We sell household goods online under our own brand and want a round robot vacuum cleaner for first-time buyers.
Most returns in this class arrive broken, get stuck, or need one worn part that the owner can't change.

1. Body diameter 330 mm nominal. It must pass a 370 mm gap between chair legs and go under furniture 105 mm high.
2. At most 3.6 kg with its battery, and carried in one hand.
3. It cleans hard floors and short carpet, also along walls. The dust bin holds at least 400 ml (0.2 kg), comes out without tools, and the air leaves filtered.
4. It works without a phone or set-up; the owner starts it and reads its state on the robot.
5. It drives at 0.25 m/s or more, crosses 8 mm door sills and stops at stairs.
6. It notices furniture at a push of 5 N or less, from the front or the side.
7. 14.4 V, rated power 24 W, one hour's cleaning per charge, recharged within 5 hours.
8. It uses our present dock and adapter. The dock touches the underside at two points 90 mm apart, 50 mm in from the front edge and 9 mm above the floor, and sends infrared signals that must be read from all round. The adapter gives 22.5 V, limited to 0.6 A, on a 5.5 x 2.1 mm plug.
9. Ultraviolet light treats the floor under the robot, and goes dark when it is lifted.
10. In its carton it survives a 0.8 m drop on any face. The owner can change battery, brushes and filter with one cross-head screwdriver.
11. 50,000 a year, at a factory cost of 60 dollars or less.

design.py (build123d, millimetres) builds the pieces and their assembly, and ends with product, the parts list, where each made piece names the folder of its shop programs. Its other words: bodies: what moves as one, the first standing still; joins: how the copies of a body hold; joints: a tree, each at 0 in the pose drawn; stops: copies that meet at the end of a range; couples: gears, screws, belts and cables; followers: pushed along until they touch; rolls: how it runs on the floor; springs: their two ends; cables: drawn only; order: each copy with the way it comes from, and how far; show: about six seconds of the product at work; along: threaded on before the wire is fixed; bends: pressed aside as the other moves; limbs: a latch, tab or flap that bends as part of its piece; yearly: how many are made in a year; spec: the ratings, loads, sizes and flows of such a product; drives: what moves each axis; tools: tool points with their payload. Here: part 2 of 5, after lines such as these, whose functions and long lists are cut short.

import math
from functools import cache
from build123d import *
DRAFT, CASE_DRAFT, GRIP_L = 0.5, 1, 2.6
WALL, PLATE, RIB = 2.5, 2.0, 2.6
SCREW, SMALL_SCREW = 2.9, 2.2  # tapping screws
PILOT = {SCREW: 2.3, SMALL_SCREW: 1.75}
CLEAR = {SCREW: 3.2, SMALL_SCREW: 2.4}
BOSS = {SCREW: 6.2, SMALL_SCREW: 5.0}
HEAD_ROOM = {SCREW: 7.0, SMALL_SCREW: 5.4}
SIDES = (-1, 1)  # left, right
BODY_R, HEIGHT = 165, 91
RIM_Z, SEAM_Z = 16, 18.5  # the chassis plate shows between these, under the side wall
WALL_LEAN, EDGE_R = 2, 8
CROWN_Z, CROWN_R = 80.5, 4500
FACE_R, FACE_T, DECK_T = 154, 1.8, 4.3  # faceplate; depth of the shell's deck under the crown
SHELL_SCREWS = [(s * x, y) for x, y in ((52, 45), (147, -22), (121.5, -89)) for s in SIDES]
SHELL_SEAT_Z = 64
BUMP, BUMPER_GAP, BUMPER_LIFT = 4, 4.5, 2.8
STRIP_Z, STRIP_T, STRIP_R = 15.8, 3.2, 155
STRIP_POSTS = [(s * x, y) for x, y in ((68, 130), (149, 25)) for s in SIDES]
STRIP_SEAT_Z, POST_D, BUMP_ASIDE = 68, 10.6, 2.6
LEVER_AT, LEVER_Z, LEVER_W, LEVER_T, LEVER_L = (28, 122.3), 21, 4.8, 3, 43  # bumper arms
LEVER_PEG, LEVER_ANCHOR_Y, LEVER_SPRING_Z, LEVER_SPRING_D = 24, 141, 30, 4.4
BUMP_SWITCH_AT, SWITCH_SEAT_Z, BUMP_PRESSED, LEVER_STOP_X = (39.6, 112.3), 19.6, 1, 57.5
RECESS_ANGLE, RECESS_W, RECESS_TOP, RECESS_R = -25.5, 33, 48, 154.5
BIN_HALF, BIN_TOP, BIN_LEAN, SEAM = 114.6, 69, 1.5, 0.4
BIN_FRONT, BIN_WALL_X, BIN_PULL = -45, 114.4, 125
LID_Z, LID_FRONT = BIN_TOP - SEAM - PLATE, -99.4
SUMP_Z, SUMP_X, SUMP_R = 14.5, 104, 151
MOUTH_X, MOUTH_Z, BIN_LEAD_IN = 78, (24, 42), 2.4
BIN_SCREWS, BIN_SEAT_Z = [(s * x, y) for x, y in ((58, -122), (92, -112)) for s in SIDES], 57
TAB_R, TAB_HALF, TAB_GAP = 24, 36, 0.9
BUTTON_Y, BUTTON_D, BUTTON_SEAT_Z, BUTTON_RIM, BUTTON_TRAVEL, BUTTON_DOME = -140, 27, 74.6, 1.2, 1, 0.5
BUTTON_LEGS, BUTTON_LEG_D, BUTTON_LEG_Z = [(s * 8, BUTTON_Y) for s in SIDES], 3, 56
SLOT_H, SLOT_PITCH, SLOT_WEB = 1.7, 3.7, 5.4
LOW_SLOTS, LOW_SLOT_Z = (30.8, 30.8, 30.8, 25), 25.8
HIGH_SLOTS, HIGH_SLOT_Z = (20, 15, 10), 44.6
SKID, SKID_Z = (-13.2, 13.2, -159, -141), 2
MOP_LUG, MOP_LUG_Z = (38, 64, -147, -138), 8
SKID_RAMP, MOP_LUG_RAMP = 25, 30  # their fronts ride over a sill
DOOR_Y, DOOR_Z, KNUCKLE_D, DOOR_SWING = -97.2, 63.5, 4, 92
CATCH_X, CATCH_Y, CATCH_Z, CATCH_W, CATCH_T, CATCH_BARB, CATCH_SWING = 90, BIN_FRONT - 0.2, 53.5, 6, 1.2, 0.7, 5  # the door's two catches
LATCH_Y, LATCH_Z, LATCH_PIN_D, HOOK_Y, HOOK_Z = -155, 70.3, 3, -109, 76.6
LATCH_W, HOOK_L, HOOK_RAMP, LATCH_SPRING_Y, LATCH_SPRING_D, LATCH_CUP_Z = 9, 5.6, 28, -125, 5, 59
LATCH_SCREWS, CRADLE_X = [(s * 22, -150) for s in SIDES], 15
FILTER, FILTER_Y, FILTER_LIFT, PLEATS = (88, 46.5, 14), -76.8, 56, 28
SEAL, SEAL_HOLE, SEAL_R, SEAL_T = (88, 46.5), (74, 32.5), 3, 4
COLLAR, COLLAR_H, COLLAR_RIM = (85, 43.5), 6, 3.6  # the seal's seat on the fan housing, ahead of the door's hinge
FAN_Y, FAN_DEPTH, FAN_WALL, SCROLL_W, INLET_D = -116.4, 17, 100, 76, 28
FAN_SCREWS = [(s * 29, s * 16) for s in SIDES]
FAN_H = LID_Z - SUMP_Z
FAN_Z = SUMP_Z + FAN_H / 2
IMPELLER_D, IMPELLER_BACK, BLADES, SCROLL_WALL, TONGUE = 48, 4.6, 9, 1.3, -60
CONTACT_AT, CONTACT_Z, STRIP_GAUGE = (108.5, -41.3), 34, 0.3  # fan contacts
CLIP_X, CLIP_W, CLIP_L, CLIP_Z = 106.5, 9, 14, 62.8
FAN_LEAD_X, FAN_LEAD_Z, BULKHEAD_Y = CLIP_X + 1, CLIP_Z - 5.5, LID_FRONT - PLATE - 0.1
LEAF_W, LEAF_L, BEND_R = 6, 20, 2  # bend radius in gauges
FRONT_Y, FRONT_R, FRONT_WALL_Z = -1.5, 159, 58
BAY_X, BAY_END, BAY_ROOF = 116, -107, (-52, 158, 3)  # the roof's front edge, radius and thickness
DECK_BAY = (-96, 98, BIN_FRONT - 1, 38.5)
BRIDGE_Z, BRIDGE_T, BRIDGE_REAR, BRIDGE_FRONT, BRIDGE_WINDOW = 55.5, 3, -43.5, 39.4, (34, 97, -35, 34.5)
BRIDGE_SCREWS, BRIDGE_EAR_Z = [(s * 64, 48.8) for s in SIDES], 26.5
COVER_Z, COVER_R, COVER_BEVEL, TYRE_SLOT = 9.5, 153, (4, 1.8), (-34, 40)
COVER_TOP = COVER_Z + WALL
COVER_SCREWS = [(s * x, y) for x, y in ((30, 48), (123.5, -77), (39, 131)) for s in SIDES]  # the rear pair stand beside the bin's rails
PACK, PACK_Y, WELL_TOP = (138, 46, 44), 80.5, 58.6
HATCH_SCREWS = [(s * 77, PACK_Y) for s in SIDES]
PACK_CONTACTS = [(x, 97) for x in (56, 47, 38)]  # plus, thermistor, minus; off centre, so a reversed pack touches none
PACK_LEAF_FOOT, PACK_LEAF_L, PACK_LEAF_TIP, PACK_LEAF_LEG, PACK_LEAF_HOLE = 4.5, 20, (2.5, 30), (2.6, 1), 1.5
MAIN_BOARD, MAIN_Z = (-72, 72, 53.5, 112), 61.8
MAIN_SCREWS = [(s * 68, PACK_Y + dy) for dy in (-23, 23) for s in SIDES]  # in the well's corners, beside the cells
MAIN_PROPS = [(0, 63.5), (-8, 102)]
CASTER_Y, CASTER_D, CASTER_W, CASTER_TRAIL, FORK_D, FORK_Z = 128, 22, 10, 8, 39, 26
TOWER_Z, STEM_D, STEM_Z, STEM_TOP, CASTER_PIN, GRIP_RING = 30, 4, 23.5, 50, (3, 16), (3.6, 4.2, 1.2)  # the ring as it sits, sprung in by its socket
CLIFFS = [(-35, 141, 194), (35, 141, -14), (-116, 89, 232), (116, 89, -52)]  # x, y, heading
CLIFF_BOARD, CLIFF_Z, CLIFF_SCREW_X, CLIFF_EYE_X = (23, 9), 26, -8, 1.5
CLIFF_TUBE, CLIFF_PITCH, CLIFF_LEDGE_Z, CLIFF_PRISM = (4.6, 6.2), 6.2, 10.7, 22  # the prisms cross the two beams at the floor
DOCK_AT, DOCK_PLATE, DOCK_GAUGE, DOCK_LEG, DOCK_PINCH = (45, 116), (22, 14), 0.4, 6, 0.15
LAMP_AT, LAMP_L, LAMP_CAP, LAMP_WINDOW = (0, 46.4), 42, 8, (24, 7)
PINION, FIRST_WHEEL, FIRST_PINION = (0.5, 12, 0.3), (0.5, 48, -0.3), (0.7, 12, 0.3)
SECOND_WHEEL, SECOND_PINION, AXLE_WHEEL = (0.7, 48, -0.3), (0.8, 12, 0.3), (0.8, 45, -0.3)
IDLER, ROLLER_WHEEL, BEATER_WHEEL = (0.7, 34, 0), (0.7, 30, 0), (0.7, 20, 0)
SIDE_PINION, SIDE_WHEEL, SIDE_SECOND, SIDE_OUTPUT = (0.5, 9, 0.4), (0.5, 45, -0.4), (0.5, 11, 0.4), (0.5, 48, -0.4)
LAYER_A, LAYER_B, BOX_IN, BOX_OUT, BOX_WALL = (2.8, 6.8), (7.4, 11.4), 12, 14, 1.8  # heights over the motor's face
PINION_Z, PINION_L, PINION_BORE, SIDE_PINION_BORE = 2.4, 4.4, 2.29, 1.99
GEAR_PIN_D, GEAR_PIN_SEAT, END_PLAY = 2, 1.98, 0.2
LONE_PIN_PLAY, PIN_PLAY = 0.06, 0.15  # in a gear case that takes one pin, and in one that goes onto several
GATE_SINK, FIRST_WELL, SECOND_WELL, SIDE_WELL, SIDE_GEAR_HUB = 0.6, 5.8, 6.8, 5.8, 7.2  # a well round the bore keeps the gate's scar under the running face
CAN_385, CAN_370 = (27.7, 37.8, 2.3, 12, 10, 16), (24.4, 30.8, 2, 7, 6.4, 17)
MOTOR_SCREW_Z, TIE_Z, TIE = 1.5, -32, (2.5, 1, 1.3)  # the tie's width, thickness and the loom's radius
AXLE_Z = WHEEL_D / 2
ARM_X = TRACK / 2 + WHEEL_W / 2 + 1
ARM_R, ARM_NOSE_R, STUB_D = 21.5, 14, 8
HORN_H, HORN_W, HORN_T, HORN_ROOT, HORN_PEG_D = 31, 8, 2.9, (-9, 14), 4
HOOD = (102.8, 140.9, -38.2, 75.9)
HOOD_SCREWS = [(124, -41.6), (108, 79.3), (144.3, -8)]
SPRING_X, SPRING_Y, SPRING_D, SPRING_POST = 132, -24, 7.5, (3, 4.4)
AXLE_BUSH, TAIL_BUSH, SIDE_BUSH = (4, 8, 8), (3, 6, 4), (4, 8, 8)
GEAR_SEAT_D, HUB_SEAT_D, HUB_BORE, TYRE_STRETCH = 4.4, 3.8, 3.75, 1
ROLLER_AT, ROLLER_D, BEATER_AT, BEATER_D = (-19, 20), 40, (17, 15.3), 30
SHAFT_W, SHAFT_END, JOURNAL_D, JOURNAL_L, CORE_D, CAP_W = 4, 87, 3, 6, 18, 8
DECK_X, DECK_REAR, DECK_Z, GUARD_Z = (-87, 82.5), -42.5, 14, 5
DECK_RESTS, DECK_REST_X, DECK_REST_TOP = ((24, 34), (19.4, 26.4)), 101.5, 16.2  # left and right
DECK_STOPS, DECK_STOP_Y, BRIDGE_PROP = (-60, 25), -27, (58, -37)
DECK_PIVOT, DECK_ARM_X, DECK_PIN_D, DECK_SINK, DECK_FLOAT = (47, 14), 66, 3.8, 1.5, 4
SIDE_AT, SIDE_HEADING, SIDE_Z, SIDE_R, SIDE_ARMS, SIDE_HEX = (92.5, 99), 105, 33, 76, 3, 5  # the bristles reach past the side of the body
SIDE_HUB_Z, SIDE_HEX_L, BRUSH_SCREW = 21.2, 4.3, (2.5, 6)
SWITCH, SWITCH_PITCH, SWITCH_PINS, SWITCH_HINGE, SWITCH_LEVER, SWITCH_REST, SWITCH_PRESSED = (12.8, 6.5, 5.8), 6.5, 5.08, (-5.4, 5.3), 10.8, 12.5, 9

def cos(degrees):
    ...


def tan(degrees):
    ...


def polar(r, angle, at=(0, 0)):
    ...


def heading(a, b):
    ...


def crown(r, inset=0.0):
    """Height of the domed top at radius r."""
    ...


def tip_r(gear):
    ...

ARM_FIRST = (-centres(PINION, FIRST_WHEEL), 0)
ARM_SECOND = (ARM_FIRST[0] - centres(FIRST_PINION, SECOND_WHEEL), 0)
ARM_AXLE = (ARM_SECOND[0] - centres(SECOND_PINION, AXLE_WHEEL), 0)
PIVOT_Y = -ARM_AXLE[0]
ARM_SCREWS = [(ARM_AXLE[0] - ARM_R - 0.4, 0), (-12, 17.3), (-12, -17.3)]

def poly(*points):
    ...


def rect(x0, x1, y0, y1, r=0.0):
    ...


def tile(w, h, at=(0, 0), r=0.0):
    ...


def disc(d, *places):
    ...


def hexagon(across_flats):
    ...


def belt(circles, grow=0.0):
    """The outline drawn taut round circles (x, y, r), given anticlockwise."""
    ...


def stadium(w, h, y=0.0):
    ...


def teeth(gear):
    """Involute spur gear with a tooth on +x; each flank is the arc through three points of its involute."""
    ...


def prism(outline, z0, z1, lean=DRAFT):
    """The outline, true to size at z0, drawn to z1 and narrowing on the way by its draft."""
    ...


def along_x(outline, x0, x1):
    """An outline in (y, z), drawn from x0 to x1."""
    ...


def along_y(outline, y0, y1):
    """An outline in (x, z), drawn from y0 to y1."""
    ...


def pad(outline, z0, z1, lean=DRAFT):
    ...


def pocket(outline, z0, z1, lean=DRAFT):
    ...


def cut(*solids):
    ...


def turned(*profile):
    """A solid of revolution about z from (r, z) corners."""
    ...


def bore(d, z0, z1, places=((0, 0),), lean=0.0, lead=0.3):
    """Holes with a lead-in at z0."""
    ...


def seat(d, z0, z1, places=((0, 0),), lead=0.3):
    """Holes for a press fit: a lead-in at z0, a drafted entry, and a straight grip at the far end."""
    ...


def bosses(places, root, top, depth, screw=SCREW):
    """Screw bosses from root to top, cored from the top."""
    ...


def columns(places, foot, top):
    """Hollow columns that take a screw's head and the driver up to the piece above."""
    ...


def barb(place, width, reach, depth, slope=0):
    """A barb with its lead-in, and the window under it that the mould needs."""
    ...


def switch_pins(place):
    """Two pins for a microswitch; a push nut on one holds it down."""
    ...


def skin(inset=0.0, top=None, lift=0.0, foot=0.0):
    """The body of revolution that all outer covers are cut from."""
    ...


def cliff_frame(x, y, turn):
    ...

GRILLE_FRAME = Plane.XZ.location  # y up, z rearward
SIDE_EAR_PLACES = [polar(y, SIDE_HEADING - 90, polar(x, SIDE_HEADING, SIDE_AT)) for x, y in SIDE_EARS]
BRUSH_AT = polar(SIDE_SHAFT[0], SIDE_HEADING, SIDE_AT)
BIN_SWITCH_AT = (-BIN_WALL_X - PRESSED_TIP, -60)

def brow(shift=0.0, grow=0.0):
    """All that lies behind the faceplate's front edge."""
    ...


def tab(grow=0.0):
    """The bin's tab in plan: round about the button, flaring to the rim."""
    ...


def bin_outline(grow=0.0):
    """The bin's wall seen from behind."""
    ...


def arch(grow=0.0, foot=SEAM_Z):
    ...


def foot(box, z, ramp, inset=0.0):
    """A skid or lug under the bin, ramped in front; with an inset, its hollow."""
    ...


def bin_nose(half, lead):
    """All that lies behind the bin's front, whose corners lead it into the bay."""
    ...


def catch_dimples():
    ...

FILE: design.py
def make_bin_base():
    front, filter_x = BIN_FRONT - RIB, FILTER[0] / 2 + 0.2
    with BuildPart() as base:
        pad(disc(2 * BODY_R) & rect(-BAY_X + SEAM, BAY_X - SEAM, -BODY_R - 1, 0) & bin_nose(BIN_WALL_X, BIN_LEAD_IN), RIM_Z, SEAM_Z, 0)
        pad(disc(2 * SUMP_R) & rect(-SUMP_X, SUMP_X, -BODY_R, 0) & bin_nose(SUMP_X, BIN_LEAD_IN), RIM_Z, SUMP_Z - PLATE, 3)
        # Tail skid and the two lugs for the mop holder, hollow from above
        feet = [(SKID, SKID_Z, SKID_RAMP), *[(mirrored(s, MOP_LUG), MOP_LUG_Z, MOP_LUG_RAMP) for s in SIDES]]
        add([foot(*sizes) for sizes in feet])
        pocket(disc(2 * (SUMP_R - WALL)) & rect(-SUMP_X + WALL, SUMP_X - WALL, -BODY_R, front), SEAM_Z, SUMP_Z, 3)
        cut(*[foot(*sizes, PLATE) for sizes in feet])
        # Walls of the dust room, with the mouth
        inside = rect(RIB - BIN_WALL_X, BIN_WALL_X - RIB, -BODY_R, front)
        pad((rect(-BIN_WALL_X, BIN_WALL_X, -112, 0) & bin_nose(BIN_WALL_X, BIN_LEAD_IN)) - inside, SEAM_Z, DOOR_Z)
        top = BIN_TOP - SEAM  # the side walls run under the bay's roof, and keep the bin level
        crest = poly((front, DOOR_Z), (front - 8, top), (DOOR_Y + 2.7, top), (DOOR_Y + 2.6, LID_Z), (-BODY_R, LID_Z), (-BODY_R, DOOR_Z))
        add(prism(rect(-BIN_WALL_X, BIN_WALL_X, -112, front) - inside, SEAM_Z, BIN_TOP) & along_x(crest, -BODY_R, BODY_R) & along_y(bin_outline(-SEAM), -BODY_R, 0))
        cut(*catch_dimples())
        pocket(rect(-MOUTH_X - 0.4, MOUTH_X + 0.4, front - 2, BIN_FRONT + 2), LID_Z, MOUTH_Z[0])
        pad(tile(PLATE, 3, (0, FILTER_Y + 3)), SUMP_Z, SUMP_Z + 6)  # meets the lip of a filter that is put in upside down
        for s in SIDES:
            pad(rect(s * (FAN_WALL / 2 - 4), s * (BIN_WALL_X - 1), BULKHEAD_Y - RIB, BULKHEAD_Y) & rect(-SUMP_X + 1, SUMP_X - 1, -BODY_R, 0), SUMP_Z, LID_Z)
            pad(rect(s * (SUMP_X - 2.5), s * (BIN_WALL_X - 1), BULKHEAD_Y - RIB, BULKHEAD_Y), SEAM_Z - 1, LID_Z)
            # Guides of the filter and the fan housing
            pad(poly(*[(s * x, y) for x, y in ((filter_x, LID_FRONT + 0.1), (filter_x, FILTER_Y + 0.1), (filter_x - 3, FILTER_Y + 0.1), (filter_x - 3, FILTER_Y + 2.3), (filter_x + WALL, FILTER_Y + 2.3), (filter_x + WALL, LID_FRONT + 0.1))]), SUMP_Z, DOOR_Z - 6)
            pad(rect(s * (FAN_WALL / 2 + 0.1), s * (FAN_WALL / 2 + 2.1), LID_FRONT - PLATE - 1, LID_FRONT + 1), SUMP_Z, FAN_Z)
            floor, r = DOOR_Z - KNUCKLE_D / 2 - 0.1, KNUCKLE_D / 2  # a flared notch takes each of the door's pins
            cut(along_x(poly((DOOR_Y - r - 0.2, BIN_TOP), (DOOR_Y - r - 0.1, floor), (DOOR_Y + r - 0.3, floor), (DOOR_Y + r + 1.9, BIN_TOP)), s * BIN_WALL_X - 4, s * BIN_WALL_X + 4))
            pocket(tile(CLIP_W + 0.4, 8, (s * CLIP_X, BIN_FRONT)), DOOR_Z + 1, CLIP_Z - 0.8, 0)
            for width, floor in ((3.2, FAN_LEAD_Z + 0.7), (1.7, FAN_LEAD_Z - 0.75)):  # way for a fan lead
                pocket(tile(width, 8, (s * FAN_LEAD_X, BULKHEAD_Y - 1)), LID_Z + 1, floor)
            add(Rot(0, 0, s * 8) * prism(rect(-4, 4, -BODY_R + WALL + 1.85, -BODY_R + WALL + 3.5), SEAM_Z, SEAM_Z + 3, 0))  # backs the exhaust panel
        columns(BIN_SCREWS, SUMP_Z - PLATE, BIN_SEAT_Z)
    return base.part


def make_exhaust_panel():
    """Built facing +z, as it lies in its mould."""
    def wall(a, b):
        return GRILLE_FRAME.inverse() * (skin(a) - skin(b))

    with BuildPart() as panel:
        add(prism(arch(-0.25), BODY_R - 15, BODY_R + 1, 0) & wall(0.15, WALL + 0.1))
        add(prism(arch(2.6) - arch(-1.8, SEAM_Z + 3), BODY_R - 15, BODY_R + 1, 0) & wall(WALL + 0.1, WALL + 1.6))  # flange behind the wall
        slots = [rect(s * SLOT_WEB / 2, s * x, LOW_SLOT_Z + k * SLOT_PITCH - SLOT_H / 2, LOW_SLOT_Z + k * SLOT_PITCH + SLOT_H / 2, 0.6) for k, x in enumerate(LOW_SLOTS) for s in SIDES]
        slots += [tile(2 * x, SLOT_H, (0, HIGH_SLOT_Z + k * SLOT_PITCH), 0.6) for k, x in enumerate(HIGH_SLOTS)]
        cut(*[prism(slot, BODY_R - 15, BODY_R + 1, 0) for slot in slots])
    return panel.part


CATCH_BARBS = [(Plane((s * CATCH_X, CATCH_Y, CATCH_Z), x_dir=(0, -1, 0), z_dir=(0, 0, -1)).location, CATCH_W, CATCH_BARB, DOOR_Z + PLATE - CATCH_Z, 1) for s in SIDES]


def make_bin_door():
    half = BIN_WALL_X - RIB + 0.1
    with BuildPart() as door:
        pad(rect(-half, half, DOOR_Y, BIN_FRONT - 0.1), DOOR_Z, DOOR_Z + PLATE, 0)
        add(along_x(disc(KNUCKLE_D, (DOOR_Y, DOOR_Z)), -BIN_WALL_X + 0.6, BIN_WALL_X - 0.6))
        pad(rect(-MOUTH_X + 0.1, MOUTH_X - 0.1, BIN_FRONT - 1.9, BIN_FRONT - 0.1), DOOR_Z, MOUTH_Z[1])  # closes the mouth's upper half
        for x in (-60, 0, 60):
            pad(rect(x - 0.75, x + 0.75, FILTER_Y + 7, BIN_FRONT - 1.2), DOOR_Z, DOOR_Z - 3, 0)
        for s, sizes in zip(SIDES, CATCH_BARBS):  # catches that click into the front wall, so that a tipped bin stays shut
            pad(tile(CATCH_W + 6, 2 * CATCH_T, (s * CATCH_X, CATCH_Y)), DOOR_Z, DOOR_Z + PLATE, 0)
            pad(tile(CATCH_W + 2, CATCH_T, (s * CATCH_X, CATCH_Y + CATCH_T / 2)), DOOR_Z, CATCH_Z - 2.2)
            barb(*sizes)
    return door.part


def button_legs(play=0.0):
    """They slide in the latch plate's sleeves, so that the button neither rocks nor turns."""
    root = crown(-BUTTON_Y, 1)
    return prism(disc(BUTTON_LEG_D + 2 * play + 2 * (root - BUTTON_LEG_Z) * tan(DRAFT), *BUTTON_LEGS), root, BUTTON_LEG_Z)


def make_bin_button():
    r, low = BUTTON_D / 2 - 0.3, BUTTON_SEAT_Z - BUTTON_RIM
    at, ball = Pos(0, -BUTTON_Y), r * r / (2 * BUTTON_DOME)
    dome = Pos(0, 0, crown(-BUTTON_Y, 0.1) + BUTTON_DOME) * Rot(math.degrees(-BUTTON_Y / CROWN_R), 0, 0) * Pos(0, 0, -ball) * Rot(90, 0, 0) * Solid.make_sphere(ball)
    with BuildPart() as button:
        add(prism(disc(2 * r), BUTTON_SEAT_Z, HEIGHT) & dome)
        pad(disc(2 * r + 2.4), low, BUTTON_SEAT_Z, 0)
        cut(prism(disc(2 * r - 3.2), low, HEIGHT) & (at * skin(1.9)))
        pad(tile(LATCH_W - 2, 1.4), crown(-BUTTON_Y, 1), LATCH_Z + LATCH_PIN_D / 2)  # presses the latch
        add(at * button_legs())
    return button.part


def make_latch():
    low, high, tip = LATCH_Z - 1, LATCH_Z + LATCH_PIN_D / 2, HOOK_Y + HOOK_L
    with BuildPart() as latch:
        add(along_x(poly((LATCH_Y, low), (LATCH_SPRING_Y + 7, low), (tip + 0.2, LATCH_Z), (tip + 0.2, high), (LATCH_Y, high)), -LATCH_W / 2, LATCH_W / 2))
        pad(poly((CRADLE_X - 1.5, LATCH_Y), (CRADLE_X - 1.5, LATCH_Y + 3), (0, LATCH_Y + 18), (1.5 - CRADLE_X, LATCH_Y + 3), (1.5 - CRADLE_X, LATCH_Y)), low, high, 0)
        add(along_x(disc(LATCH_PIN_D, (LATCH_Y, LATCH_Z)), -CRADLE_X - 2, CRADLE_X + 2))
        hook = poly((HOOK_Y - 0.1, high), (HOOK_Y, HOOK_Z), (HOOK_Y + 0.6, HOOK_Z), (tip, HOOK_Z - (HOOK_L - 0.6) * tan(HOOK_RAMP)), (tip + 0.2, high))  # its ramp ducks under the shell
        add(along_x(hook, -LATCH_W, LATCH_W) & prism(rect(-LATCH_W / 2, LATCH_W / 2, LATCH_Y, 0), high, HEIGHT))
        pocket(rect(2 - LATCH_W / 2, LATCH_W / 2 - 2, HOOK_Y + 1.8, tip - 1.4), HOOK_Z, high)
        pad(disc(3.2, (0, LATCH_SPRING_Y)), low, low - 2, 0)
    return latch.part


def make_latch_plate():
    low, reach = LID_Z - PLATE, BODY_R - WALL - 1.7 - (LID_Z - SEAM_Z) * tan(WALL_LEAN)
    with BuildPart() as plate:
        pad(rect(-27, 27, -BODY_R, LATCH_SPRING_Y + 6, 2) & disc(2 * reach), low, LID_Z, 0)
        pad((disc(2 * reach) - disc(2 * reach - 3)) & rect(-12, 12, -BODY_R, 0), low, low - 3, 2)  # backs the exhaust panel
        pad(disc(LATCH_SPRING_D + 4, (0, LATCH_SPRING_Y)), low, LATCH_CUP_Z - 1.6)
        pocket(disc(LATCH_SPRING_D + 0.8, (0, LATCH_SPRING_Y)), LID_Z, LATCH_CUP_Z)
        for s in SIDES:
            pad(tile(2, 10.4, (s * CRADLE_X, LATCH_Y + 2)), LID_Z, LATCH_Z + 1)
            pad(tile(2.2, 4, (s * (BUTTON_D / 2 - 0.5), BUTTON_Y)), LID_Z, BUTTON_SEAT_Z - BUTTON_RIM - BUTTON_TRAVEL)  # stops the button
            pad(tile(1.2, 3, (s * (CRADLE_X + 2.8), LATCH_Y)), LID_Z, LATCH_Z + 1)
        cut(along_x(belt([(LATCH_Y, LATCH_Z, LATCH_PIN_D / 2 + 0.1), (LATCH_Y, LATCH_Z + 3, LATCH_PIN_D / 2 + 0.2)]), -CRADLE_X - 2.1, CRADLE_X + 2.1))
        pocket(disc(CLEAR[SMALL_SCREW], *LATCH_SCREWS), low, LID_Z, 0)
        for z in (LATCH_Z + 1, BUTTON_LEG_Z):  # sleeves for the button's legs
            pad(disc(BUTTON_LEG_D + 2.8, *BUTTON_LEGS), LID_Z, z)
        cut(button_legs(0.1))
    return plate.part


def wedge(x0, x1, height, face):
    """A rib under a face that takes up the draft of the wall that it stands against."""
    ends = [(s * height / 2, face - 0.05 - (s > 0) * height * tan(DRAFT)) for s in SIDES]
    add(along_x(poly(*ends, (height / 2, face), (-height / 2, face)), x0, x1))


def make_filter_frame():
    w, h, depth = FILTER
    with BuildPart() as frame:
        pad(tile(w, h), 0, depth)
        pocket(tile(w - 4, h - 4), depth, 1.5)
        pocket(Sketch() + [tile(18, 18, (x, y), 2) for x in (-30, -10, 10, 30) for y in (-10, 10)], 0, 1.5, 0)
        pad(rect(-15, 15, h / 2 - 1.6, h / 2), 0, -5)  # finger lip
        for s in SIDES:
            wedge(s * (w / 2 - 2.4), s * (w / 2 - 0.2), h - 0.4, 0)
    return frame.part


def make_filter_seal():
    with BuildPart() as seal:
        extrude(tile(*SEAL, r=SEAL_R) - tile(*SEAL_HOLE, r=SEAL_R), SEAL_T)
    return seal.part


def volute(grow=0.0):
    """Twin scroll: each half widens clockwise from its tongue, over the top or under the bottom, to its outlet."""
    near, wide = FAN_H / 2 - SCROLL_WALL - 0.1, SCROLL_W / 2 - 1
    with BuildSketch() as outline:
        with BuildLine():
            for s in SIDES:
                a, b, c, d, e, g = [(s * x, s * y) for x, y in (polar(near, TONGUE + 180), (0, near), (wide, -4), (wide, -near), (near * cos(TONGUE) + 3, -near), polar(near, TONGUE))]
                RadiusArc(a, b, near)
                TangentArc(b, c, tangent=(s, 0))
                Polyline(c, d, e, g)
        make_face()
        fillet(outline.vertices().filter_by(lambda v: abs(v.X) > wide - 1 and abs(v.Y) > near - 1), 6)
        if grow:
            offset(amount=grow)
    return outline.sketch


def make_fan_housing():
    """Inlet wall and twin scroll, on the motor plate at z = PLATE."""
    wall = FAN_DEPTH - PLATE
    with BuildPart() as housing:
        pad(tile(FAN_WALL, FAN_H - 0.1), wall, FAN_DEPTH, 0)
        pad(volute(SCROLL_WALL), wall, PLATE, CASE_DRAFT)
        pad(disc(BOSS[SMALL_SCREW] + 0.4, *FAN_SCREWS), wall, PLATE, CASE_DRAFT)
        pocket(volute(), PLATE, wall, CASE_DRAFT)
        bore(PILOT[SMALL_SCREW], PLATE, wall - 3, FAN_SCREWS, DRAFT)
        pocket(disc(INLET_D), wall, FAN_DEPTH, 0)
        middle = (0, (FILTER[1] - FAN_H) / 2)
        pad(tile(*COLLAR, middle, SEAL_R), FAN_DEPTH, FAN_DEPTH + COLLAR_H, 8)
        pocket(tile(*[side - 2 * COLLAR_RIM for side in COLLAR], middle), FAN_DEPTH + COLLAR_H, FAN_DEPTH, CASE_DRAFT)
        for s in SIDES:
            wedge(s * (FAN_WALL / 2 - 3), s * (FAN_WALL / 2 - 0.2), FAN_H - 0.4, wall)
    return housing.part


def motor_holes(can, at=(0, 0), turn=90):
    """Pilot for a motor's boss and holes for its two M2.5 screws."""
    pocket(disc(can[4] + 0.1, at) + disc(2.8, *[polar(s * can[5] / 2, turn, at) for s in SIDES]), 0, PLATE, 0)
    pocket(Pos(*at) * Rot(0, 0, turn) * stadium(can[5] + 5.4, 5.4), MOTOR_SCREW_Z, PLATE, 0)


def make_fan_plate():
    with BuildPart() as plate:
        pad(volute(SCROLL_WALL) + disc(8, *FAN_SCREWS), 0, PLATE, 0)
        ends = Sketch() + [rect(0, s * SCROLL_W, -s * 4, -s * FAN_H) for s in SIDES]
        pocket((volute(-1) & ends) - disc(IMPELLER_D + 2), 0, PLATE, 0)  # an outlet at the wide end of each scroll
        pocket(disc(CLEAR[SMALL_SCREW], *FAN_SCREWS), 0, PLATE, 0)
        motor_holes(CAN_385)
    return plate.part


def make_impeller():
    r, back, front = IMPELLER_D / 2, IMPELLER_BACK, FAN_DEPTH - PLATE - 0.6
    with BuildSketch() as blade:  # curved backward
        with BuildLine():
            ThreePointArc(polar(11, 0), polar(17.5, 24), polar(r - 0.9, 42))
            offset(amount=0.6)
        make_face()
    with BuildPart() as impeller:
        pad(disc(IMPELLER_D), back, back + 1.4, 0)
        add([Rot(0, 0, 360 * k / BLADES) * prism(blade.sketch, back + 1.4, front) for k in range(BLADES)])
        pad(disc(7), back + 1.4, CAN_385[3], 5)
        bore(CAN_385[2] - 0.025, back, CAN_385[3])
    return impeller.part


def channel(inside, leg, gauge, width):
    """A strip bent to a U: its web lies under z = 0, its legs point up, width runs along y."""
    with BuildPart() as clip:
        with BuildSketch(Plane.XZ) as section:
            add(rect(-inside / 2 - gauge, inside / 2 + gauge, -gauge, leg))
            fillet(section.vertices().group_by(Axis.Y)[0], (BEND_R + 1) * gauge)
            add(rect(-inside / 2, inside / 2, 0, 2 * leg, BEND_R * gauge), mode=Mode.SUBTRACT)
        extrude(amount=width / 2, both=True)
    return clip.part


CLIP_GAP = RIB - 2 * (CLIP_Z - CLIP_L - SEAM_Z) * tan(DRAFT) - 0.3  # pinches the bin's front wall
CLIP_FACE = BIN_FRONT - RIB / 2 + CLIP_GAP / 2 + STRIP_GAUGE
LEAF_FOOT = (2.9, -2)  # the flat under the screw, ahead of and behind it
LEAF_LEAN = math.degrees(math.asin((CONTACT_AT[1] + LEAF_FOOT[1] - (BEND_R + 1) * STRIP_GAUGE - CLIP_FACE + 0.03) / LEAF_L))


def make_bin_contact():
    return channel(CLIP_GAP, CLIP_L, STRIP_GAUGE, CLIP_W)


def make_dock_plate():
    return channel(DOCK_PLATE[0], DOCK_LEG, DOCK_GAUGE, DOCK_PLATE[1])


def make_contact_leaf():
    """Its foot lies along +x under the screw; the leaf stands up at -x and leans on the bin."""
    t, r = STRIP_GAUGE, BEND_R * STRIP_GAUGE
    heel, turn = (LEAF_FOOT[1], r + t), 180 + LEAF_LEAN
    with BuildPart() as leaf:
        with BuildSketch(Plane.XZ):
            with BuildLine():
                outer, inner = polar(r + t, turn, heel), polar(r, turn, heel)
                Polyline((heel[0], 0), (LEAF_FOOT[0], 0), (LEAF_FOOT[0], t), (heel[0], t))
                RadiusArc((heel[0], t), inner, r)
                Polyline(inner, polar(LEAF_L, turn - 90, inner), polar(LEAF_L, turn - 90, outer), outer)
                RadiusArc(outer, (heel[0], 0), -r - t)
            make_face()
        extrude(amount=LEAF_W / 2, both=True)
        pocket(disc(CLEAR[SMALL_SCREW]), 0, t, 0)
    return leaf.part


PACK_LEAF_SLOPE = math.degrees(math.asin((MAIN_Z - COVER_TOP - PACK[2] - STRIP_GAUGE + 0.06) / PACK_LEAF_L))
PACK_LEAF_REACH = PACK_LEAF_L * cos(PACK_LEAF_SLOPE)
PACK_LEAF_PADS = [(x, y - PACK_LEAF_REACH - PACK_LEAF_FOOT - (BEND_R + 1) * STRIP_GAUGE / 2) for x, y in PACK_CONTACTS]


def make_battery_spring():
    """A leaf whose foot, along -x, lies under the main board, with a leg soldered through it; its knee presses on the pack."""
    heel, bend = (0, STRIP_GAUGE / 2), (BEND_R + 0.5) * STRIP_GAUGE
    knee, toe = polar(PACK_LEAF_L, PACK_LEAF_SLOPE, heel), (-PACK_LEAF_FOOT - bend, heel[1])
    with BuildPart() as leaf:
        with BuildSketch(Plane.XZ):
            with BuildLine():
                FilletPolyline((-PACK_LEAF_FOOT, heel[1]), heel, knee, polar(PACK_LEAF_TIP[0], -PACK_LEAF_TIP[1], knee), radius=bend)
            trace(line_width=STRIP_GAUGE)
        extrude(amount=LEAF_W / 2, both=True)
        with BuildSketch(Plane.XZ):
            with BuildLine():
                FilletPolyline((1 - PACK_LEAF_FOOT, heel[1]), toe, (toe[0], -PACK_LEAF_LEG[0]), radius=bend)
            trace(line_width=STRIP_GAUGE)
        extrude(amount=PACK_LEAF_LEG[1] / 2, both=True)
    return leaf.part


# ======== Chassis and underside
def mirrored(side, box):
    return (side * box[0], side * box[1], *box[2:])


def hood_plan(side, inset=0.0):
    x0, x1, y0, y1 = HOOD
    with BuildSketch() as outline:
        add(rect(*mirrored(side, (x0 + inset, x1 - inset, y0 + inset, y1 - inset))))
        corners = outline.vertices().sort_by_distance((side * x1, y1, 0))
        fillet(corners[0], 6.5 - 2 * inset)  # room for the bumper's sideways travel
        fillet(corners[1:], 3.2 - inset)
    return outline.sketch


def saddles(side):
    """The arm turns on its motor's can in the inner wall, and on the case's stub in the outer one."""
    seats = ((CAN_385[0] + 0.3, HOOD[0] - 1, HOOD[0] + WALL + 1), (STUB_D + 0.3, HOOD[1] - WALL - 1, HOOD[1] + 1))
    return [along_x(disc(d, (PIVOT_Y, AXLE_Z)), side * a, side * b) for d, a, b in seats]


def well(grow=0.0):
    return tile(PACK[0] + 1.8 + 2 * grow, PACK[1] + 1.8 + 2 * grow, (0, PACK_Y), 3 + grow)


def well_room():
    corners = prism(disc(BOSS[SMALL_SCREW] + 0.6, *MAIN_SCREWS), WELL_TOP, WELL_TOP - PLATE - 3)  # the board's screws end blind in these
    return prism(well(), RIM_Z, WELL_TOP - PLATE) - corners


def post_slots():
    """They guide and stop the bumper. The rear pair have a slanted inner flank, so that a push from the side drives that side back."""
    r = POST_D / 2 + 0.1
    slots = [tile(2 * (r + BUMP_ASIDE), 2 * r + BUMP, (x, y - BUMP / 2), r) for x, y in STRIP_POSTS[:2]]
    for s, (x, y) in zip(SIDES, STRIP_POSTS[2:]):
        corners = [(x - s * 0.1, y, r), (x - s * BUMP_ASIDE, y - BUMP, r), (s * BODY_R, y - BUMP, r), (s * BODY_R, y, r)]
        slots.append(belt(corners[::s]))
    return Sketch() + slots


def cliff_tubes(grow=0.0):
    """One for the emitter and one for the receiver, with a wall between them; their round ends key the windows."""
    return Sketch() + [Rot(0, 0, 90 - 90 * s) * Pos(CLIFF_PITCH / 2, 0) * cliff_tube(grow) for s in SIDES]


def cliff_tube(grow=0.0):
    length, width = [side + 2 * grow for side in CLIFF_TUBE]
    with BuildSketch() as outline:
        Rectangle(length, width)
        fillet(outline.vertices().group_by(Axis.X)[-1], 1.8 + grow)
    return outline.sketch


LEVER_BARBS = [(Plane((s * (LEVER_AT[0] + LEVER_PEG), LEVER_ANCHOR_Y + 1.4, LEVER_SPRING_Z + 0.8), x_dir=(0, 1, 0)).location, 1.8, 1, LEVER_SPRING_Z + 0.8 - RIM_Z) for s in SIDES]

def make_chassis():
    lamp_roof = COVER_TOP + LAMP_CAP
    with BuildPart() as chassis:
        with BuildSketch(Plane.XY.offset(RIM_Z)):
            add(disc(2 * BODY_R) & brow())
            add(disc(2 * FRONT_R, (0, FRONT_Y)))
            bay = [(BAY_X, -BODY_R - 1), (BAY_X, BIN_FRONT - 40), (BAY_X - 0.2, BIN_FRONT - 30), (BAY_X - 0.2, BIN_FRONT + SEAM)]  # centres the bin at its switch
            add(poly(*bay, *[(-x, y) for x, y in bay[::-1]]), mode=Mode.SUBTRACT)
            for s, x, (y0, y1) in zip(SIDES, DECK_BAY, DECK_RESTS):
                add(rect(x - s, s * (DECK_REST_X + 0.6), y0 - 0.8, y1 + 0.8), mode=Mode.SUBTRACT)
            add(rect(*DECK_BAY), mode=Mode.SUBTRACT)
            for s in SIDES:
                add(tile(11, 11, (s * DECK_ARM_X, DECK_BAY[3] + 1), 2), mode=Mode.SUBTRACT)
            add(post_slots(), mode=Mode.SUBTRACT)
            add(disc(SIDE_BUSH[1] + 5, BRUSH_AT), mode=Mode.SUBTRACT)
            add(Sketch() + [tile(8.5, 7, (s * (DOCK_AT[0] + DOCK_PLATE[0] / 2), DOCK_AT[1] - 4), 1) for s in SIDES], mode=Mode.SUBTRACT)  # the dock leads' plugs pass here
        extrude(amount=SEAM_Z - RIM_Z)
        # Battery well, with the main board on its roof
        pad(well(WALL), RIM_Z + 1, WELL_TOP)
        cut(well_room())
        pocket(Sketch() + [rect(x - LEAF_W / 2 - 0.5, x + LEAF_W / 2 + 0.5, y - PACK_LEAF_L + 7, y + 4, 1) for x, y in PACK_CONTACTS], WELL_TOP - PLATE, WELL_TOP, 0)
        bosses(MAIN_SCREWS, WELL_TOP - 0.5, MAIN_Z, 6.6, SMALL_SCREW)
        pad(disc(3.4, *MAIN_PROPS), WELL_TOP - 0.5, MAIN_Z)
        # Rim wall, broken for side gearbox, wheel wells, bumper posts and switch recess
        rim = disc(2 * FRONT_R - 3, (0, FRONT_Y)) - disc(2 * FRONT_R - 3 - 2 * RIB, (0, FRONT_Y))
        stretches = [rect(-BODY_R, SIDE_AT[0] - 15, HOOD[3] + 8, BODY_R), rect(-BODY_R, BODY_R, -40, 10), rect(-BODY_R, BODY_R, 34, 52), rect(-BODY_R, 0, -76, -40)]
        pad(rim & (Sketch() + stretches), SEAM_Z - 1, FRONT_WALL_Z)
        bosses(BRIDGE_SCREWS, SEAM_Z - 1, BRIDGE_EAR_Z, BRIDGE_EAR_Z - SEAM_Z + 0.5)
        # Caster tower
        tower = (0, CASTER_Y)
        pad(disc(FORK_D + 6, tower), RIM_Z + 1, TOWER_Z + PLATE)
        pad(disc(STEM_D + 4.6, tower), TOWER_Z + 1, STEM_TOP + PLATE)
        web = poly((2.8, TOWER_Z + 1), (FORK_D / 2, TOWER_Z + 1), (2.8, STEM_TOP))
        add([Pos(*tower) * Rot(0, 0, 45 + 90 * k) * (along_y(web, -1, 1) & prism(tile(2 * FORK_D, 1.6), TOWER_Z + 1, STEM_TOP)) for k in range(4)])
        pocket(disc(FORK_D + 2, tower), RIM_Z, TOWER_Z)
        bore(STEM_D + 0.45, TOWER_Z, STEM_TOP, [tower], DRAFT)  # blind: the stem's dome bears on its end
        # Lamp pocket
        pad(tile(LAMP_L + 4.6, LAMP_CAP + 4.6, LAMP_AT), RIM_Z + 1, lamp_roof + PLATE)
        pocket(tile(LAMP_L + 0.3, LAMP_CAP + 0.3, LAMP_AT), RIM_Z, lamp_roof)
        pocket(disc(4.5, *[(s * (LAMP_L / 2 - 3), LAMP_AT[1]) for s in SIDES]), lamp_roof, lamp_roof + PLATE, 0)
        for s in SIDES:
            # Wheel well with the pivot saddles
            pad(hood_plan(s), RIM_Z + 1, AXLE_Z)
            bosses([(s * x, y) for x, y in HOOD_SCREWS], SEAM_Z - 1, AXLE_Z, AXLE_Z - SEAM_Z + 0.5)
            ties = [tile(5, 3.4, (s * x, y - math.copysign(3.1, y))) for x, y in HOOD_SCREWS[:2]] + [tile(3.4, 5, (s * (HOOD_SCREWS[2][0] - 3.1), HOOD_SCREWS[2][1]))]
            pad(Sketch() + ties + tile(4.2, 3, (s * CONTACT_AT[0], HOOD[2] - 0.2)), SEAM_Z - 1, AXLE_Z - 0.5)
            pocket(hood_plan(s, WALL), AXLE_Z, RIM_Z)
            cut(*saddles(s))
            # Side wall of the bin's bay, and the seat of a fan contact
            pad(rect(s * BAY_X, s * (BAY_X + RIB), BAY_END, BIN_SWITCH_AT[1] - 10), SEAM_Z - 1, BIN_TOP)
            bosses([(s * CONTACT_AT[0], CONTACT_AT[1])], SEAM_Z - 1, CONTACT_Z, CONTACT_Z - SEAM_Z + 0.5, SMALL_SCREW)
            # Pivot, spring anchor and switch of a bumper arm
            pivot = (s * LEVER_AT[0], LEVER_AT[1])
            pad(disc(8, pivot), SEAM_Z - 1, LEVER_Z, 0)
            pad(disc(BOSS[SMALL_SCREW] + 0.2, pivot), LEVER_Z, LEVER_Z + LEVER_T + 0.2)
            bore(PILOT[SMALL_SCREW], LEVER_Z + LEVER_T + 0.2, RIM_Z + 0.9, [pivot], DRAFT)
            pad(disc(3.6, (s * (LEVER_AT[0] + LEVER_PEG), LEVER_ANCHOR_Y)), SEAM_Z - 1, LEVER_SPRING_Z + 3.6)
            barb(*LEVER_BARBS[s > 0])
            rest = LEVER_AT[1] + LEVER_W / 2 + 0.2  # holds the arm against its spring until the bumper's post takes over
            pad(rect(s * LEVER_STOP_X - 1, s * LEVER_STOP_X + 1, rest, rest + 4), SEAM_Z - 1, LEVER_Z + LEVER_T)
        for place in [Pos(s * BUMP_SWITCH_AT[0], BUMP_SWITCH_AT[1]) for s in SIDES] + [Pos(*BIN_SWITCH_AT) * Rot(0, 0, 90)]:
            pad(place * tile(SWITCH[0] - 2, 3), SEAM_Z - 1, SWITCH_SEAT_Z, 0)
            switch_pins(Pos(0, 0, SWITCH_SEAT_Z) * place)
        for place in [cliff_frame(*c) for c in CLIFFS]:  # two tubes under each cliff sensor
            pad(place * (Pos(CLIFF_EYE_X, 0) * cliff_tubes(1.3) + tile(2.4, 4, (CLIFF_SCREW_X + 2.6, 0))), SEAM_Z - 1, CLIFF_Z)
            screw = (place * Pos(CLIFF_SCREW_X, 0)).position
            bosses([(screw.X, screw.Y)], SEAM_Z - 1, CLIFF_Z, CLIFF_Z - SEAM_Z + 0.5, SMALL_SCREW)
            pocket(place * Pos(CLIFF_EYE_X, 0) * cliff_tubes(), CLIFF_Z, RIM_Z)
        bosses(SIDE_EAR_PLACES, SEAM_Z - 1, SIDE_Z - 2 * PLATE, 11, SCREW)
        for s in SIDES:  # stops behind the switch insert's flange
            add(Rot(0, 0, RECESS_ANGLE) * prism(rect(RECESS_R - 4, RECESS_R + 4.1, s * (RECESS_W / 2 + 0.1), s * (RECESS_W / 2 + 2.6)), SEAM_Z - 1, RECESS_TOP - 8))
        columns(SHELL_SCREWS[:4], RIM_Z, SHELL_SEAT_Z)
        columns(SHELL_SCREWS[4:], RIM_Z, SHELL_SEAT_Z - PLATE)
        pocket(disc(11.2, *SHELL_SCREWS[4:]), BIN_TOP, SHELL_SEAT_Z - PLATE)  # for the bay roof's cups
        pad(disc(BOSS[SCREW] + 0.2, *COVER_SCREWS, *HATCH_SCREWS), SEAM_Z - 1, RIM_Z + 10.5)
        bore(PILOT[SCREW], RIM_Z, RIM_Z + 9, COVER_SCREWS + HATCH_SCREWS, DRAFT)
    return chassis.part


def make_bay_roof():
    """Ribbed ceiling of the bin's bay; the rear shell screws clamp its cups, so that it ties the chassis' wings together."""
    front, r, thick = BAY_ROOF
    top, cups = BIN_TOP + thick, SHELL_SCREWS[4:]
    plan = (rect(-BAY_X - RIB, BAY_X + RIB, -BODY_R, front) & disc(2 * r)) + disc(11.4, *cups) - tab(TAB_GAP + 0.6) - rect(-LATCH_W, LATCH_W, BUTTON_Y, HOOK_Y + 8, 2)
    with BuildPart() as roof:
        pad(plan, BIN_TOP, top, 0)
        ribs = Sketch() + [Pos(x, -100) * Rot(0, 0, s * 30) * tile(1.5, 150) for x in range(-140, 141, 40) for s in SIDES]
        pad(ribs & rect(-BAY_X + 2, BAY_X - 2, -BODY_R, front - 2) & disc(2 * r - 16) - tab(5) - rect(-LATCH_W - 3, LATCH_W + 3, BUTTON_Y, HOOK_Y + 11), top, top + 1.5, 0)
        pad(disc(10.6, *cups), BIN_TOP, SHELL_SEAT_Z - PLATE)
        pocket(disc(BOSS[SCREW] + 1, *cups), top, SHELL_SEAT_Z)
        pocket(disc(CLEAR[SCREW], *cups), SHELL_SEAT_Z, SHELL_SEAT_Z - PLATE, 0)
    return roof.part


def bridge_room():
    return prism(rect(DECK_BAY[0], DECK_BAY[1] + 0.4, BRIDGE_REAR - 9, BRIDGE_FRONT - BRIDGE_T), SEAM_Z, BRIDGE_Z - BRIDGE_T)


def bridge_ears(grow=0.0):
    return Sketch() + [belt([(x, y, 4 + grow), (x, BRIDGE_FRONT + 2.5, 4 + grow)]) for x, y in BRIDGE_SCREWS]


def make_bridge():
    """Roofs the brush bay and braces the chassis across it; motor and gearbox rise through its window."""
    under = BRIDGE_Z - BRIDGE_T
    with BuildPart() as bridge:
        pad(rect(DECK_BAY[0] - BRIDGE_T, DECK_BAY[1] + 0.4 + BRIDGE_T, BRIDGE_REAR, BRIDGE_FRONT), SEAM_Z, BRIDGE_Z)
        pad(bridge_ears(), BRIDGE_EAR_Z, BRIDGE_EAR_Z + WALL, 0)
        pocket(disc(CLEAR[SCREW], *BRIDGE_SCREWS), BRIDGE_EAR_Z, BRIDGE_EAR_Z + WALL, 0)
        cut(bridge_room())
        pocket(rect(*BRIDGE_WINDOW, 3), BRIDGE_Z, under, 2)
        ribs = [rect(DECK_BAY[0], DECK_BAY[1], BRIDGE_REAR + 2.2, BRIDGE_REAR + 3.8)] + [rect(x - 0.8, x + 0.8, BRIDGE_REAR + 3, BRIDGE_FRONT - 6) for x in (-70, -40, -10, 20)]
        pad(Sketch() + ribs, BRIDGE_Z, BRIDGE_Z + 2.5, 0)
        # Two ribs stop the rising deck above its roller, and two props pass that push on to the shell
        back = ROLLER_AT[1] + ROLLER_D / 2 + 1.5 + PLATE - DECK_Z
        risen = DECK_Z + back / cos(DECK_FLOAT) + (DECK_PIVOT[0] - DECK_STOP_Y) * tan(DECK_FLOAT)
        pad(Sketch() + [rect(x - 1, x + 1, DECK_STOP_Y, DECK_STOP_Y + 6) for x in DECK_STOPS], under, risen)
        pad(Sketch() + [tile(10, 2.4, (s * BRIDGE_PROP[0], BRIDGE_PROP[1])) for s in SIDES], BRIDGE_Z, crown(math.hypot(*BRIDGE_PROP) + 5, DECK_T) - 0.2)
    return bridge.part


def hatch(grow=0.0):
    with BuildSketch() as outline:
        add(well(0.4 + grow))
        for x, y in HATCH_SCREWS:
            add(belt([(x, y, 5.6 + grow), (x - math.copysign(10, x), y, 5.6 + grow)]))
    return outline.sketch


def screw_cups(places):
    """Sink the heads above the underside, and bear on the chassis."""
    pad(disc(HEAD_ROOM[SCREW] + 3, *places), COVER_TOP - 1, RIM_Z)
    pocket(disc(HEAD_ROOM[SCREW] - 0.4, *places), COVER_Z, RIM_Z - PLATE)
    pocket(disc(CLEAR[SCREW], *places), RIM_Z - PLATE, RIM_Z, 0)


def make_bottom_cover():
    ledge_x = SUMP_X + 0.4
    with BuildPart() as cover:
        add(turned((0, COVER_Z), (COVER_R - COVER_BEVEL[0], COVER_Z), (COVER_R, COVER_Z + COVER_BEVEL[1]), (COVER_R, COVER_TOP), (0, COVER_TOP)))
        pad(disc(2 * (STRIP_R - BUMP - 0.4)) - disc(2 * (STRIP_R - BUMP - 2.2)), COVER_TOP, RIM_Z)
        for x, y in STRIP_POSTS:
            pocket(tile(26, 30, (x, y - BUMP / 2)), RIM_Z + 1, COVER_TOP)
        for place in [cliff_frame(*c) * Pos(CLIFF_EYE_X, 0) for c in CLIFFS]:  # the sensors' tubes go on down to their windows
            pocket(place * tile(30, 16), RIM_Z + 1, COVER_TOP)
            pad(place * cliff_tubes(1.3), COVER_TOP, RIM_Z)
            pocket(place * cliff_tubes(), RIM_Z, CLIFF_LEDGE_Z)
            pocket(place * cliff_tubes(-0.5), CLIFF_LEDGE_Z, COVER_Z, 0)
        for s in SIDES:
            pocket(rect(s * (ledge_x - 4), s * (BAY_X + 1), -BODY_R, BIN_FRONT), RIM_Z + 1, COVER_TOP)
            pocket(rect(s * ARM_X, s * BODY_R, AXLE_Z, PIVOT_Y + 4), RIM_Z + 1, COVER_TOP)
            for x in (ledge_x, ledge_x + 7):  # the bin slides on these rails, whose ends are ramps
                end = -math.sqrt(COVER_R**2 - (x + WALL + 0.2) ** 2)
                ramp = poly((end, COVER_TOP), (end + 6, RIM_Z), (0, RIM_Z), (0, COVER_TOP))
                add(prism(rect(s * x, s * (x + WALL), -BODY_R, BIN_FRONT + 4), COVER_TOP, RIM_Z) & along_x(ramp, -BODY_R, BODY_R))
            pad(rect(s * (DECK_REST_X + 0.9), s * (HOOD[0] + PLATE), BIN_FRONT + 2, DECK_BAY[3] + 6), COVER_TOP, RIM_Z)  # stiffens the ledge that the deck sinks onto
            for dx in (-6, 6):  # forks for the deck's pins
                for dy in (-1, 1):
                    pad(tile(3, 1.6, (s * DECK_ARM_X + dx, DECK_PIVOT[0] + dy * (DECK_PIN_D / 2 + 0.9))), COVER_TOP, RIM_Z)
        screw_cups(COVER_SCREWS)
        pocket(rect(-ledge_x, ledge_x, -BODY_R, BIN_FRONT + SEAM), RIM_Z + 1, COVER_Z)
        with BuildSketch(Plane.XY.offset(COVER_Z)):
            add(rect(DECK_BAY[0], DECK_BAY[1] - 0.5, *DECK_BAY[2:]))
            add(hatch(0.2))
            add(disc(FORK_D + 2, (0, CASTER_Y)))
            add(disc(SIDE_BUSH[1] + 5, BRUSH_AT))
            add(tile(*LAMP_WINDOW, LAMP_AT, 1))
            for s in SIDES:
                add(rect(*mirrored(s, (HOOD[0] + WALL, HOOD[1] - WALL + 0.2, *TYRE_SLOT)), 3))
                add(rect(*mirrored(s, (ARM_X - 3, HOOD[1] - WALL + 0.2, 0, PIVOT_Y - 1.5)), 3))
                add(tile(DOCK_PLATE[0] + 1.4, DOCK_PLATE[1] + 0.4, (s * DOCK_AT[0], DOCK_AT[1])))
        extrude(amount=WALL, mode=Mode.SUBTRACT)
        # The lid and the bumper are screwed on last, through these holes and notches
        notches = [belt([(*p, HEAD_ROOM[SCREW] / 2), (*polar(BODY_R, heading((0, 0), p)), HEAD_ROOM[SCREW] / 2)]) for p in SHELL_SCREWS[2:] + STRIP_POSTS]
        pocket(disc(HEAD_ROOM[SCREW], *SHELL_SCREWS[:2]) + notches, COVER_Z, RIM_Z, -DRAFT)
    return cover.part


def make_dock_pad():
    """Carries a dock plate, and is shut in between chassis and cover."""
    length, width = DOCK_PLATE
    with BuildPart() as block:
        pad(tile(length + 2 * DOCK_PINCH, width), COVER_TOP, COVER_Z, 0)
        chamfer(block.edges().filter_by(Axis.Y).group_by(Axis.Z)[0], 0.9)
        pad(tile(length - 0.4, width + 3.6), COVER_TOP, RIM_Z, CASE_DRAFT)
        pocket(tile(length - 4, width - 2.4), RIM_Z, COVER_Z + 1.8, CASE_DRAFT)
    return block.part


def make_battery_door():
    with BuildPart() as door:
        pad(hatch(), COVER_Z, COVER_TOP, 0)
        screw_cups(HATCH_SCREWS)
    return door.part


def make_cliff_window():
    """A prism, thick toward the wall between the tubes."""
    half = CLIFF_TUBE[0] / 2
    wedge = poly((-half, 0), (half, 0), (half, 1), (-half, 1 + 2 * half * tan(CLIFF_PRISM)))
    with BuildPart() as window:
        add(prism(cliff_tube(-0.1), 0, 2 * half) & along_y(wedge, -CLIFF_TUBE[1], CLIFF_TUBE[1]))
    return window.part


def make_caster_fork():
    """The cheeks slope up ahead of the wheel, and lift the robot's nose onto a sill."""
    cheek, axle_z = CASTER_W / 2 + 0.3, CASTER_D / 2
    side = belt([(-CASTER_TRAIL, axle_z, 4), (-2, 6.5, 2.5), (14.8, 12.5, 2.5), (16.6, FORK_Z, 1), (-15, FORK_Z, 1)])
    with BuildPart() as fork:
        pad(disc(FORK_D), FORK_Z, FORK_Z + PLATE, 0)
        for z in (TOWER_Z - 0.5, STEM_Z):
            pad(disc(STEM_D + 4.6), FORK_Z, z)
        for s in SIDES:
            add(along_x(side, 0, s * FORK_D) & prism(rect(s * cheek, s * (cheek + 3), -FORK_D, FORK_D), FORK_Z + 1, 0))
        bore(STEM_D - 0.04, STEM_Z, TOWER_Z)
        cut(caster_pin_hole())
    return fork.part


def caster_pin_hole(run=FORK_D / 2):
    return along_x(disc(CASTER_PIN[0] - 0.05, (-CASTER_TRAIL, CASTER_D / 2)), -CASTER_W, run)


def make_caster_wheel():
    r, half = CASTER_D / 2, CASTER_W / 2
    with BuildPart() as wheel:
        with BuildSketch(Plane.XZ):
            with BuildLine():
                ThreePointArc((r - 1, -half), (r, 0), (r - 1, half))
                Polyline((r - 1, half), (r - 2.6, half), (r - 2.8, 1), (3.6, 1), (3.4, half), (1.65, half), (1.6, 0))
                Polyline((r - 1, -half), (r - 2.6, -half), (r - 2.8, -1), (3.6, -1), (3.4, -half), (1.65, -half), (1.6, 0))
            make_face()
        revolve(axis=Axis.Z)
    return wheel.part


STEM_L = STEM_TOP - STEM_Z
STEM_GROOVE = (GRIP_RING[0] - 0.2, STEM_L - 5, STEM_L - 3.6)  # its ring grips the bore, so that the caster pulls out for cleaning
STEM_DOME = [polar(STEM_D / 2, angle, (0, STEM_L - STEM_D / 2)) for angle in range(0, 91, 15)]
STEM_PROFILE = [(0, -1.2), (3.1, -1.2), (3.4, -0.9), (3.4, 0), (STEM_D / 2, 0), *STEM_DOME[:-1], (0, STEM_L)]


def make_caster_stem():
    with BuildPart() as stem:
        add(turned(*STEM_PROFILE[:6], (0, STEM_DOME[0][1])))
        add(Pos(0, 0, STEM_DOME[0][1]) * Solid.make_sphere(STEM_D / 2, angle1=0))
        pocket(disc(STEM_D + 1) - disc(STEM_GROOVE[0]), *STEM_GROOVE[1:], 0)
    return stem.part


# ======== Gears
def gear_wheel(gear, z0, z1, hub, web=2.0):
    """A toothed rim on a web at z0, open toward z1."""
    pad(teeth(gear), z0, z1, 0)
    rim = tip_r(gear) - 2.25 * gear[0] - 1.6
    if rim > hub / 2 + 1.5:
        pocket(disc(2 * rim) - disc(hub), z1, z0 + math.copysign(web, z1 - z0), 0)


def compound_gear(wheel, pinion, wheel_low, well_d, well_low, hub=5):
    """A wheel in one layer and its pinion in the other, to run on a 2 mm pin; the gate lies in a well at one end."""
    low, high = PLATE + END_PLAY, BOX_IN - END_PLAY
    with BuildPart() as gear:
        if wheel_low:
            gear_wheel(wheel, LAYER_A[1], LAYER_A[0], hub)
            pad(teeth(pinion), LAYER_A[1], high, 0)
            pad(disc(hub), low, LAYER_A[0], 0)
        else:
            gear_wheel(wheel, LAYER_B[0], LAYER_B[1], hub)
            pad(teeth(pinion), low, LAYER_B[0], 0)
            pad(disc(hub), LAYER_B[1], high, 0)
        r, waist = GEAR_PIN_D / 2 + 0.05, LAYER_A[1] if wheel_low else LAYER_B[0]
        cut(turned((0, low), (r + (waist - low) * tan(0.6), low), (r, waist), (r + (high - waist) * tan(0.6), high), (0, high)))
        face, floor = (low, low + GATE_SINK) if well_low else (high, high - GATE_SINK)
        pocket(disc(well_d), face, floor, CASE_DRAFT)
    return gear.part


def make_first_gear():
    return compound_gear(FIRST_WHEEL, FIRST_PINION, True, FIRST_WELL, well_low=False)


def make_second_gear():
    return compound_gear(SECOND_WHEEL, SECOND_PINION, False, SECOND_WELL, well_low=True)


def make_side_gear():
    return compound_gear(SIDE_WHEEL, SIDE_SECOND, True, SIDE_WELL, well_low=True, hub=SIDE_GEAR_HUB)


def make_axle_gear():
    with BuildPart() as gear:
        gear_wheel(AXLE_WHEEL, LAYER_A[0], LAYER_A[1], 8.6)
        pad(disc(8.6), PLATE + END_PLAY, BOX_OUT - TAIL_BUSH[2] - END_PLAY, 0)
        bore(GEAR_SEAT_D - 0.08, BOX_OUT - TAIL_BUSH[2] - END_PLAY, PLATE)
    return gear.part


def make_idler():
    with BuildPart() as gear:
        gear_wheel(IDLER, LAYER_B[0], LAYER_B[1], 5)
        pad(disc(5), LAYER_B[1], BOX_IN - END_PLAY, 0)
        pocket(disc(GEAR_PIN_D + 0.12), 0, BOX_IN, 0)
    return gear.part


def roller_gear(size):
    """Its journal has the square socket that drives a roller."""
    with BuildPart() as gear:
        gear_wheel(size, LAYER_B[0], LAYER_B[1], 6)
        pad(disc(8.9), LAYER_B[0], 0.2)
        pad(disc(3.4), LAYER_B[1], BOX_OUT - 0.2, 0)
        pocket(tile(SHAFT_W + 0.2, SHAFT_W + 0.2), 0.2, LAYER_B[1] - 2.4)
    return gear.part


def make_roller_gear():
    return roller_gear(ROLLER_WHEEL)


def make_beater_gear():
    return roller_gear(BEATER_WHEEL)


SIDE_BUSH_Z = SIDE_HUB_Z - END_PLAY - SIDE_BUSH[2]
SIDE_SEAT = (LAYER_B[0], SIDE_BUSH_Z - 0.5)
SIDE_JOURNAL = [(0, SIDE_SEAT[0]), (HUB_SEAT_D / 2 - 0.3, SIDE_SEAT[0]), (HUB_SEAT_D / 2, SIDE_SEAT[0] + 0.3), (HUB_SEAT_D / 2, SIDE_SEAT[1]), *[(SIDE_BUSH[0] / 2 - 0.03, z) for z in (SIDE_SEAT[1] + 0.3, SIDE_HUB_Z)]]


def make_brush_gear():
    with BuildPart() as gear:
        gear_wheel(SIDE_OUTPUT, LAYER_B[0], LAYER_B[1], 7.6)
        pad(disc(7.6), LAYER_B[1], SIDE_BUSH_Z - 0.1, 0)
        bore(HUB_BORE, SIDE_BUSH_Z - 0.1, LAYER_B[0])
    return gear.part


def make_side_shaft():
    """Knurled under its gear; its hexagon head drives the brush, and is tapped for the brush's screw."""
    end = SIDE_HUB_Z + SIDE_HEX_L
    with BuildPart() as shaft:
        add(turned(*SIDE_JOURNAL, (0, SIDE_HUB_Z)))
        pad(hexagon(SIDE_HEX), SIDE_HUB_Z, end, 0)
        pocket(disc(BRUSH_SCREW[0]), end, end - BRUSH_SCREW[1], 0)
    return shaft.part


def motor_pinion(size, hole):
    """Pressed on against the tail of the shaft, so that the motor's bearings take no load."""
    with BuildPart() as pinion:
        pad(teeth(size), 0, PINION_L, 0)
        bore(hole, PINION_L, 0, lead=0.12)
    return pinion.part


def pin_profile(d, length):
    r, lead = d / 2, 0.1 * d
    return [(0, 0), (r - lead, 0), (r, lead), (r, length - lead), (r - lead, length), (0, length)]


def knurled_pin(d, length):
    with BuildPart() as pin:
        add(turned(*pin_profile(d, length)))
    return pin.part


def make_gear_pin():
    """Knurled where it sits in the motor plate; the case carries its other end."""
    return knurled_pin(GEAR_PIN_D, BOX_OUT)


def make_caster_pin():
    """Knurled at the end that enters last."""
    return knurled_pin(*CASTER_PIN)


def make_motor_pinion():
    return motor_pinion(PINION, PINION_BORE)


def make_side_pinion():
    return motor_pinion(SIDE_PINION, SIDE_PINION_BORE)


# ======== Wheel modules
ARM_CIRCLES = [(0, 0, ARM_NOSE_R), (*ARM_SECOND, ARM_R - 0.6), (*ARM_AXLE, ARM_R)]


def arm_outline(grow=0.0):
    return belt(ARM_CIRCLES + [ARM_CIRCLES[1]], grow)


def gear_case(outline, ears, pins, screw=SMALL_SCREW):
    """The tub of a gearbox: open at the motor plate, with screw bosses in its wall and holes for the gear pins."""
    pad(outline(), PLATE, BOX_OUT, CASE_DRAFT)
    if ears:
        pad(disc(BOSS[screw] + 0.2, *ears), PLATE, BOX_OUT, CASE_DRAFT)
    pocket(outline(-BOX_WALL), PLATE, BOX_IN, CASE_DRAFT)
    if ears:
        bore(PILOT[screw], PLATE, BOX_IN + 0.5, ears, DRAFT)
    bore(GEAR_PIN_D + (PIN_PLAY if len(pins) > 1 else LONE_PIN_PLAY), BOX_IN, BOX_OUT, pins)


HORN_BARB = (Plane((0, HORN_H + HORN_PEG_D / 2 - 0.35, SPRING_X - ARM_X + 0.8), x_dir=(0, 1, 0)).location, 1.8, 1.1, SPRING_X - ARM_X + 0.8)  # keeps the spring's hook on


def arm_plate():
    """Carries motor, gear pins and the axle's main bush; the spring pulls on its horn."""
    half, foot = HORN_W / 2, PLATE - AXLE_BUSH[2]
    horn = poly((half, 10), (half, HORN_H), (-half, HORN_H), HORN_ROOT) + disc(HORN_W, (0, HORN_H))
    with BuildPart() as plate:
        pad(arm_outline() + disc(BOSS[SMALL_SCREW] + 0.2, *ARM_SCREWS) + horn, 0, PLATE, 0)
        pad(horn - arm_outline(0.3) - disc(BOSS[SMALL_SCREW] + 0.8, *ARM_SCREWS), PLATE, HORN_T, 0)
        pad(disc(HORN_PEG_D, (0, HORN_H)), HORN_T, SPRING_X - ARM_X + 3.5)
        barb(*HORN_BARB)
        pad(disc(AXLE_BUSH[1] + 3.8, ARM_AXLE), 0, foot, CASE_DRAFT)
        seat(AXLE_BUSH[1] - 0.06, PLATE, foot, [ARM_AXLE])
        bore(GEAR_PIN_SEAT, PLATE, 0, [ARM_FIRST, ARM_SECOND])
        pocket(disc(CLEAR[SMALL_SCREW], *ARM_SCREWS), 0, PLATE, 0)
        motor_holes(CAN_385)
    return plate.part


def make_right_arm_plate():
    return arm_plate()


def make_left_arm_plate():
    with BuildPart() as plate:
        add(arm_plate())
        mirror(about=Plane.XZ, mode=Mode.REPLACE)
    return plate.part
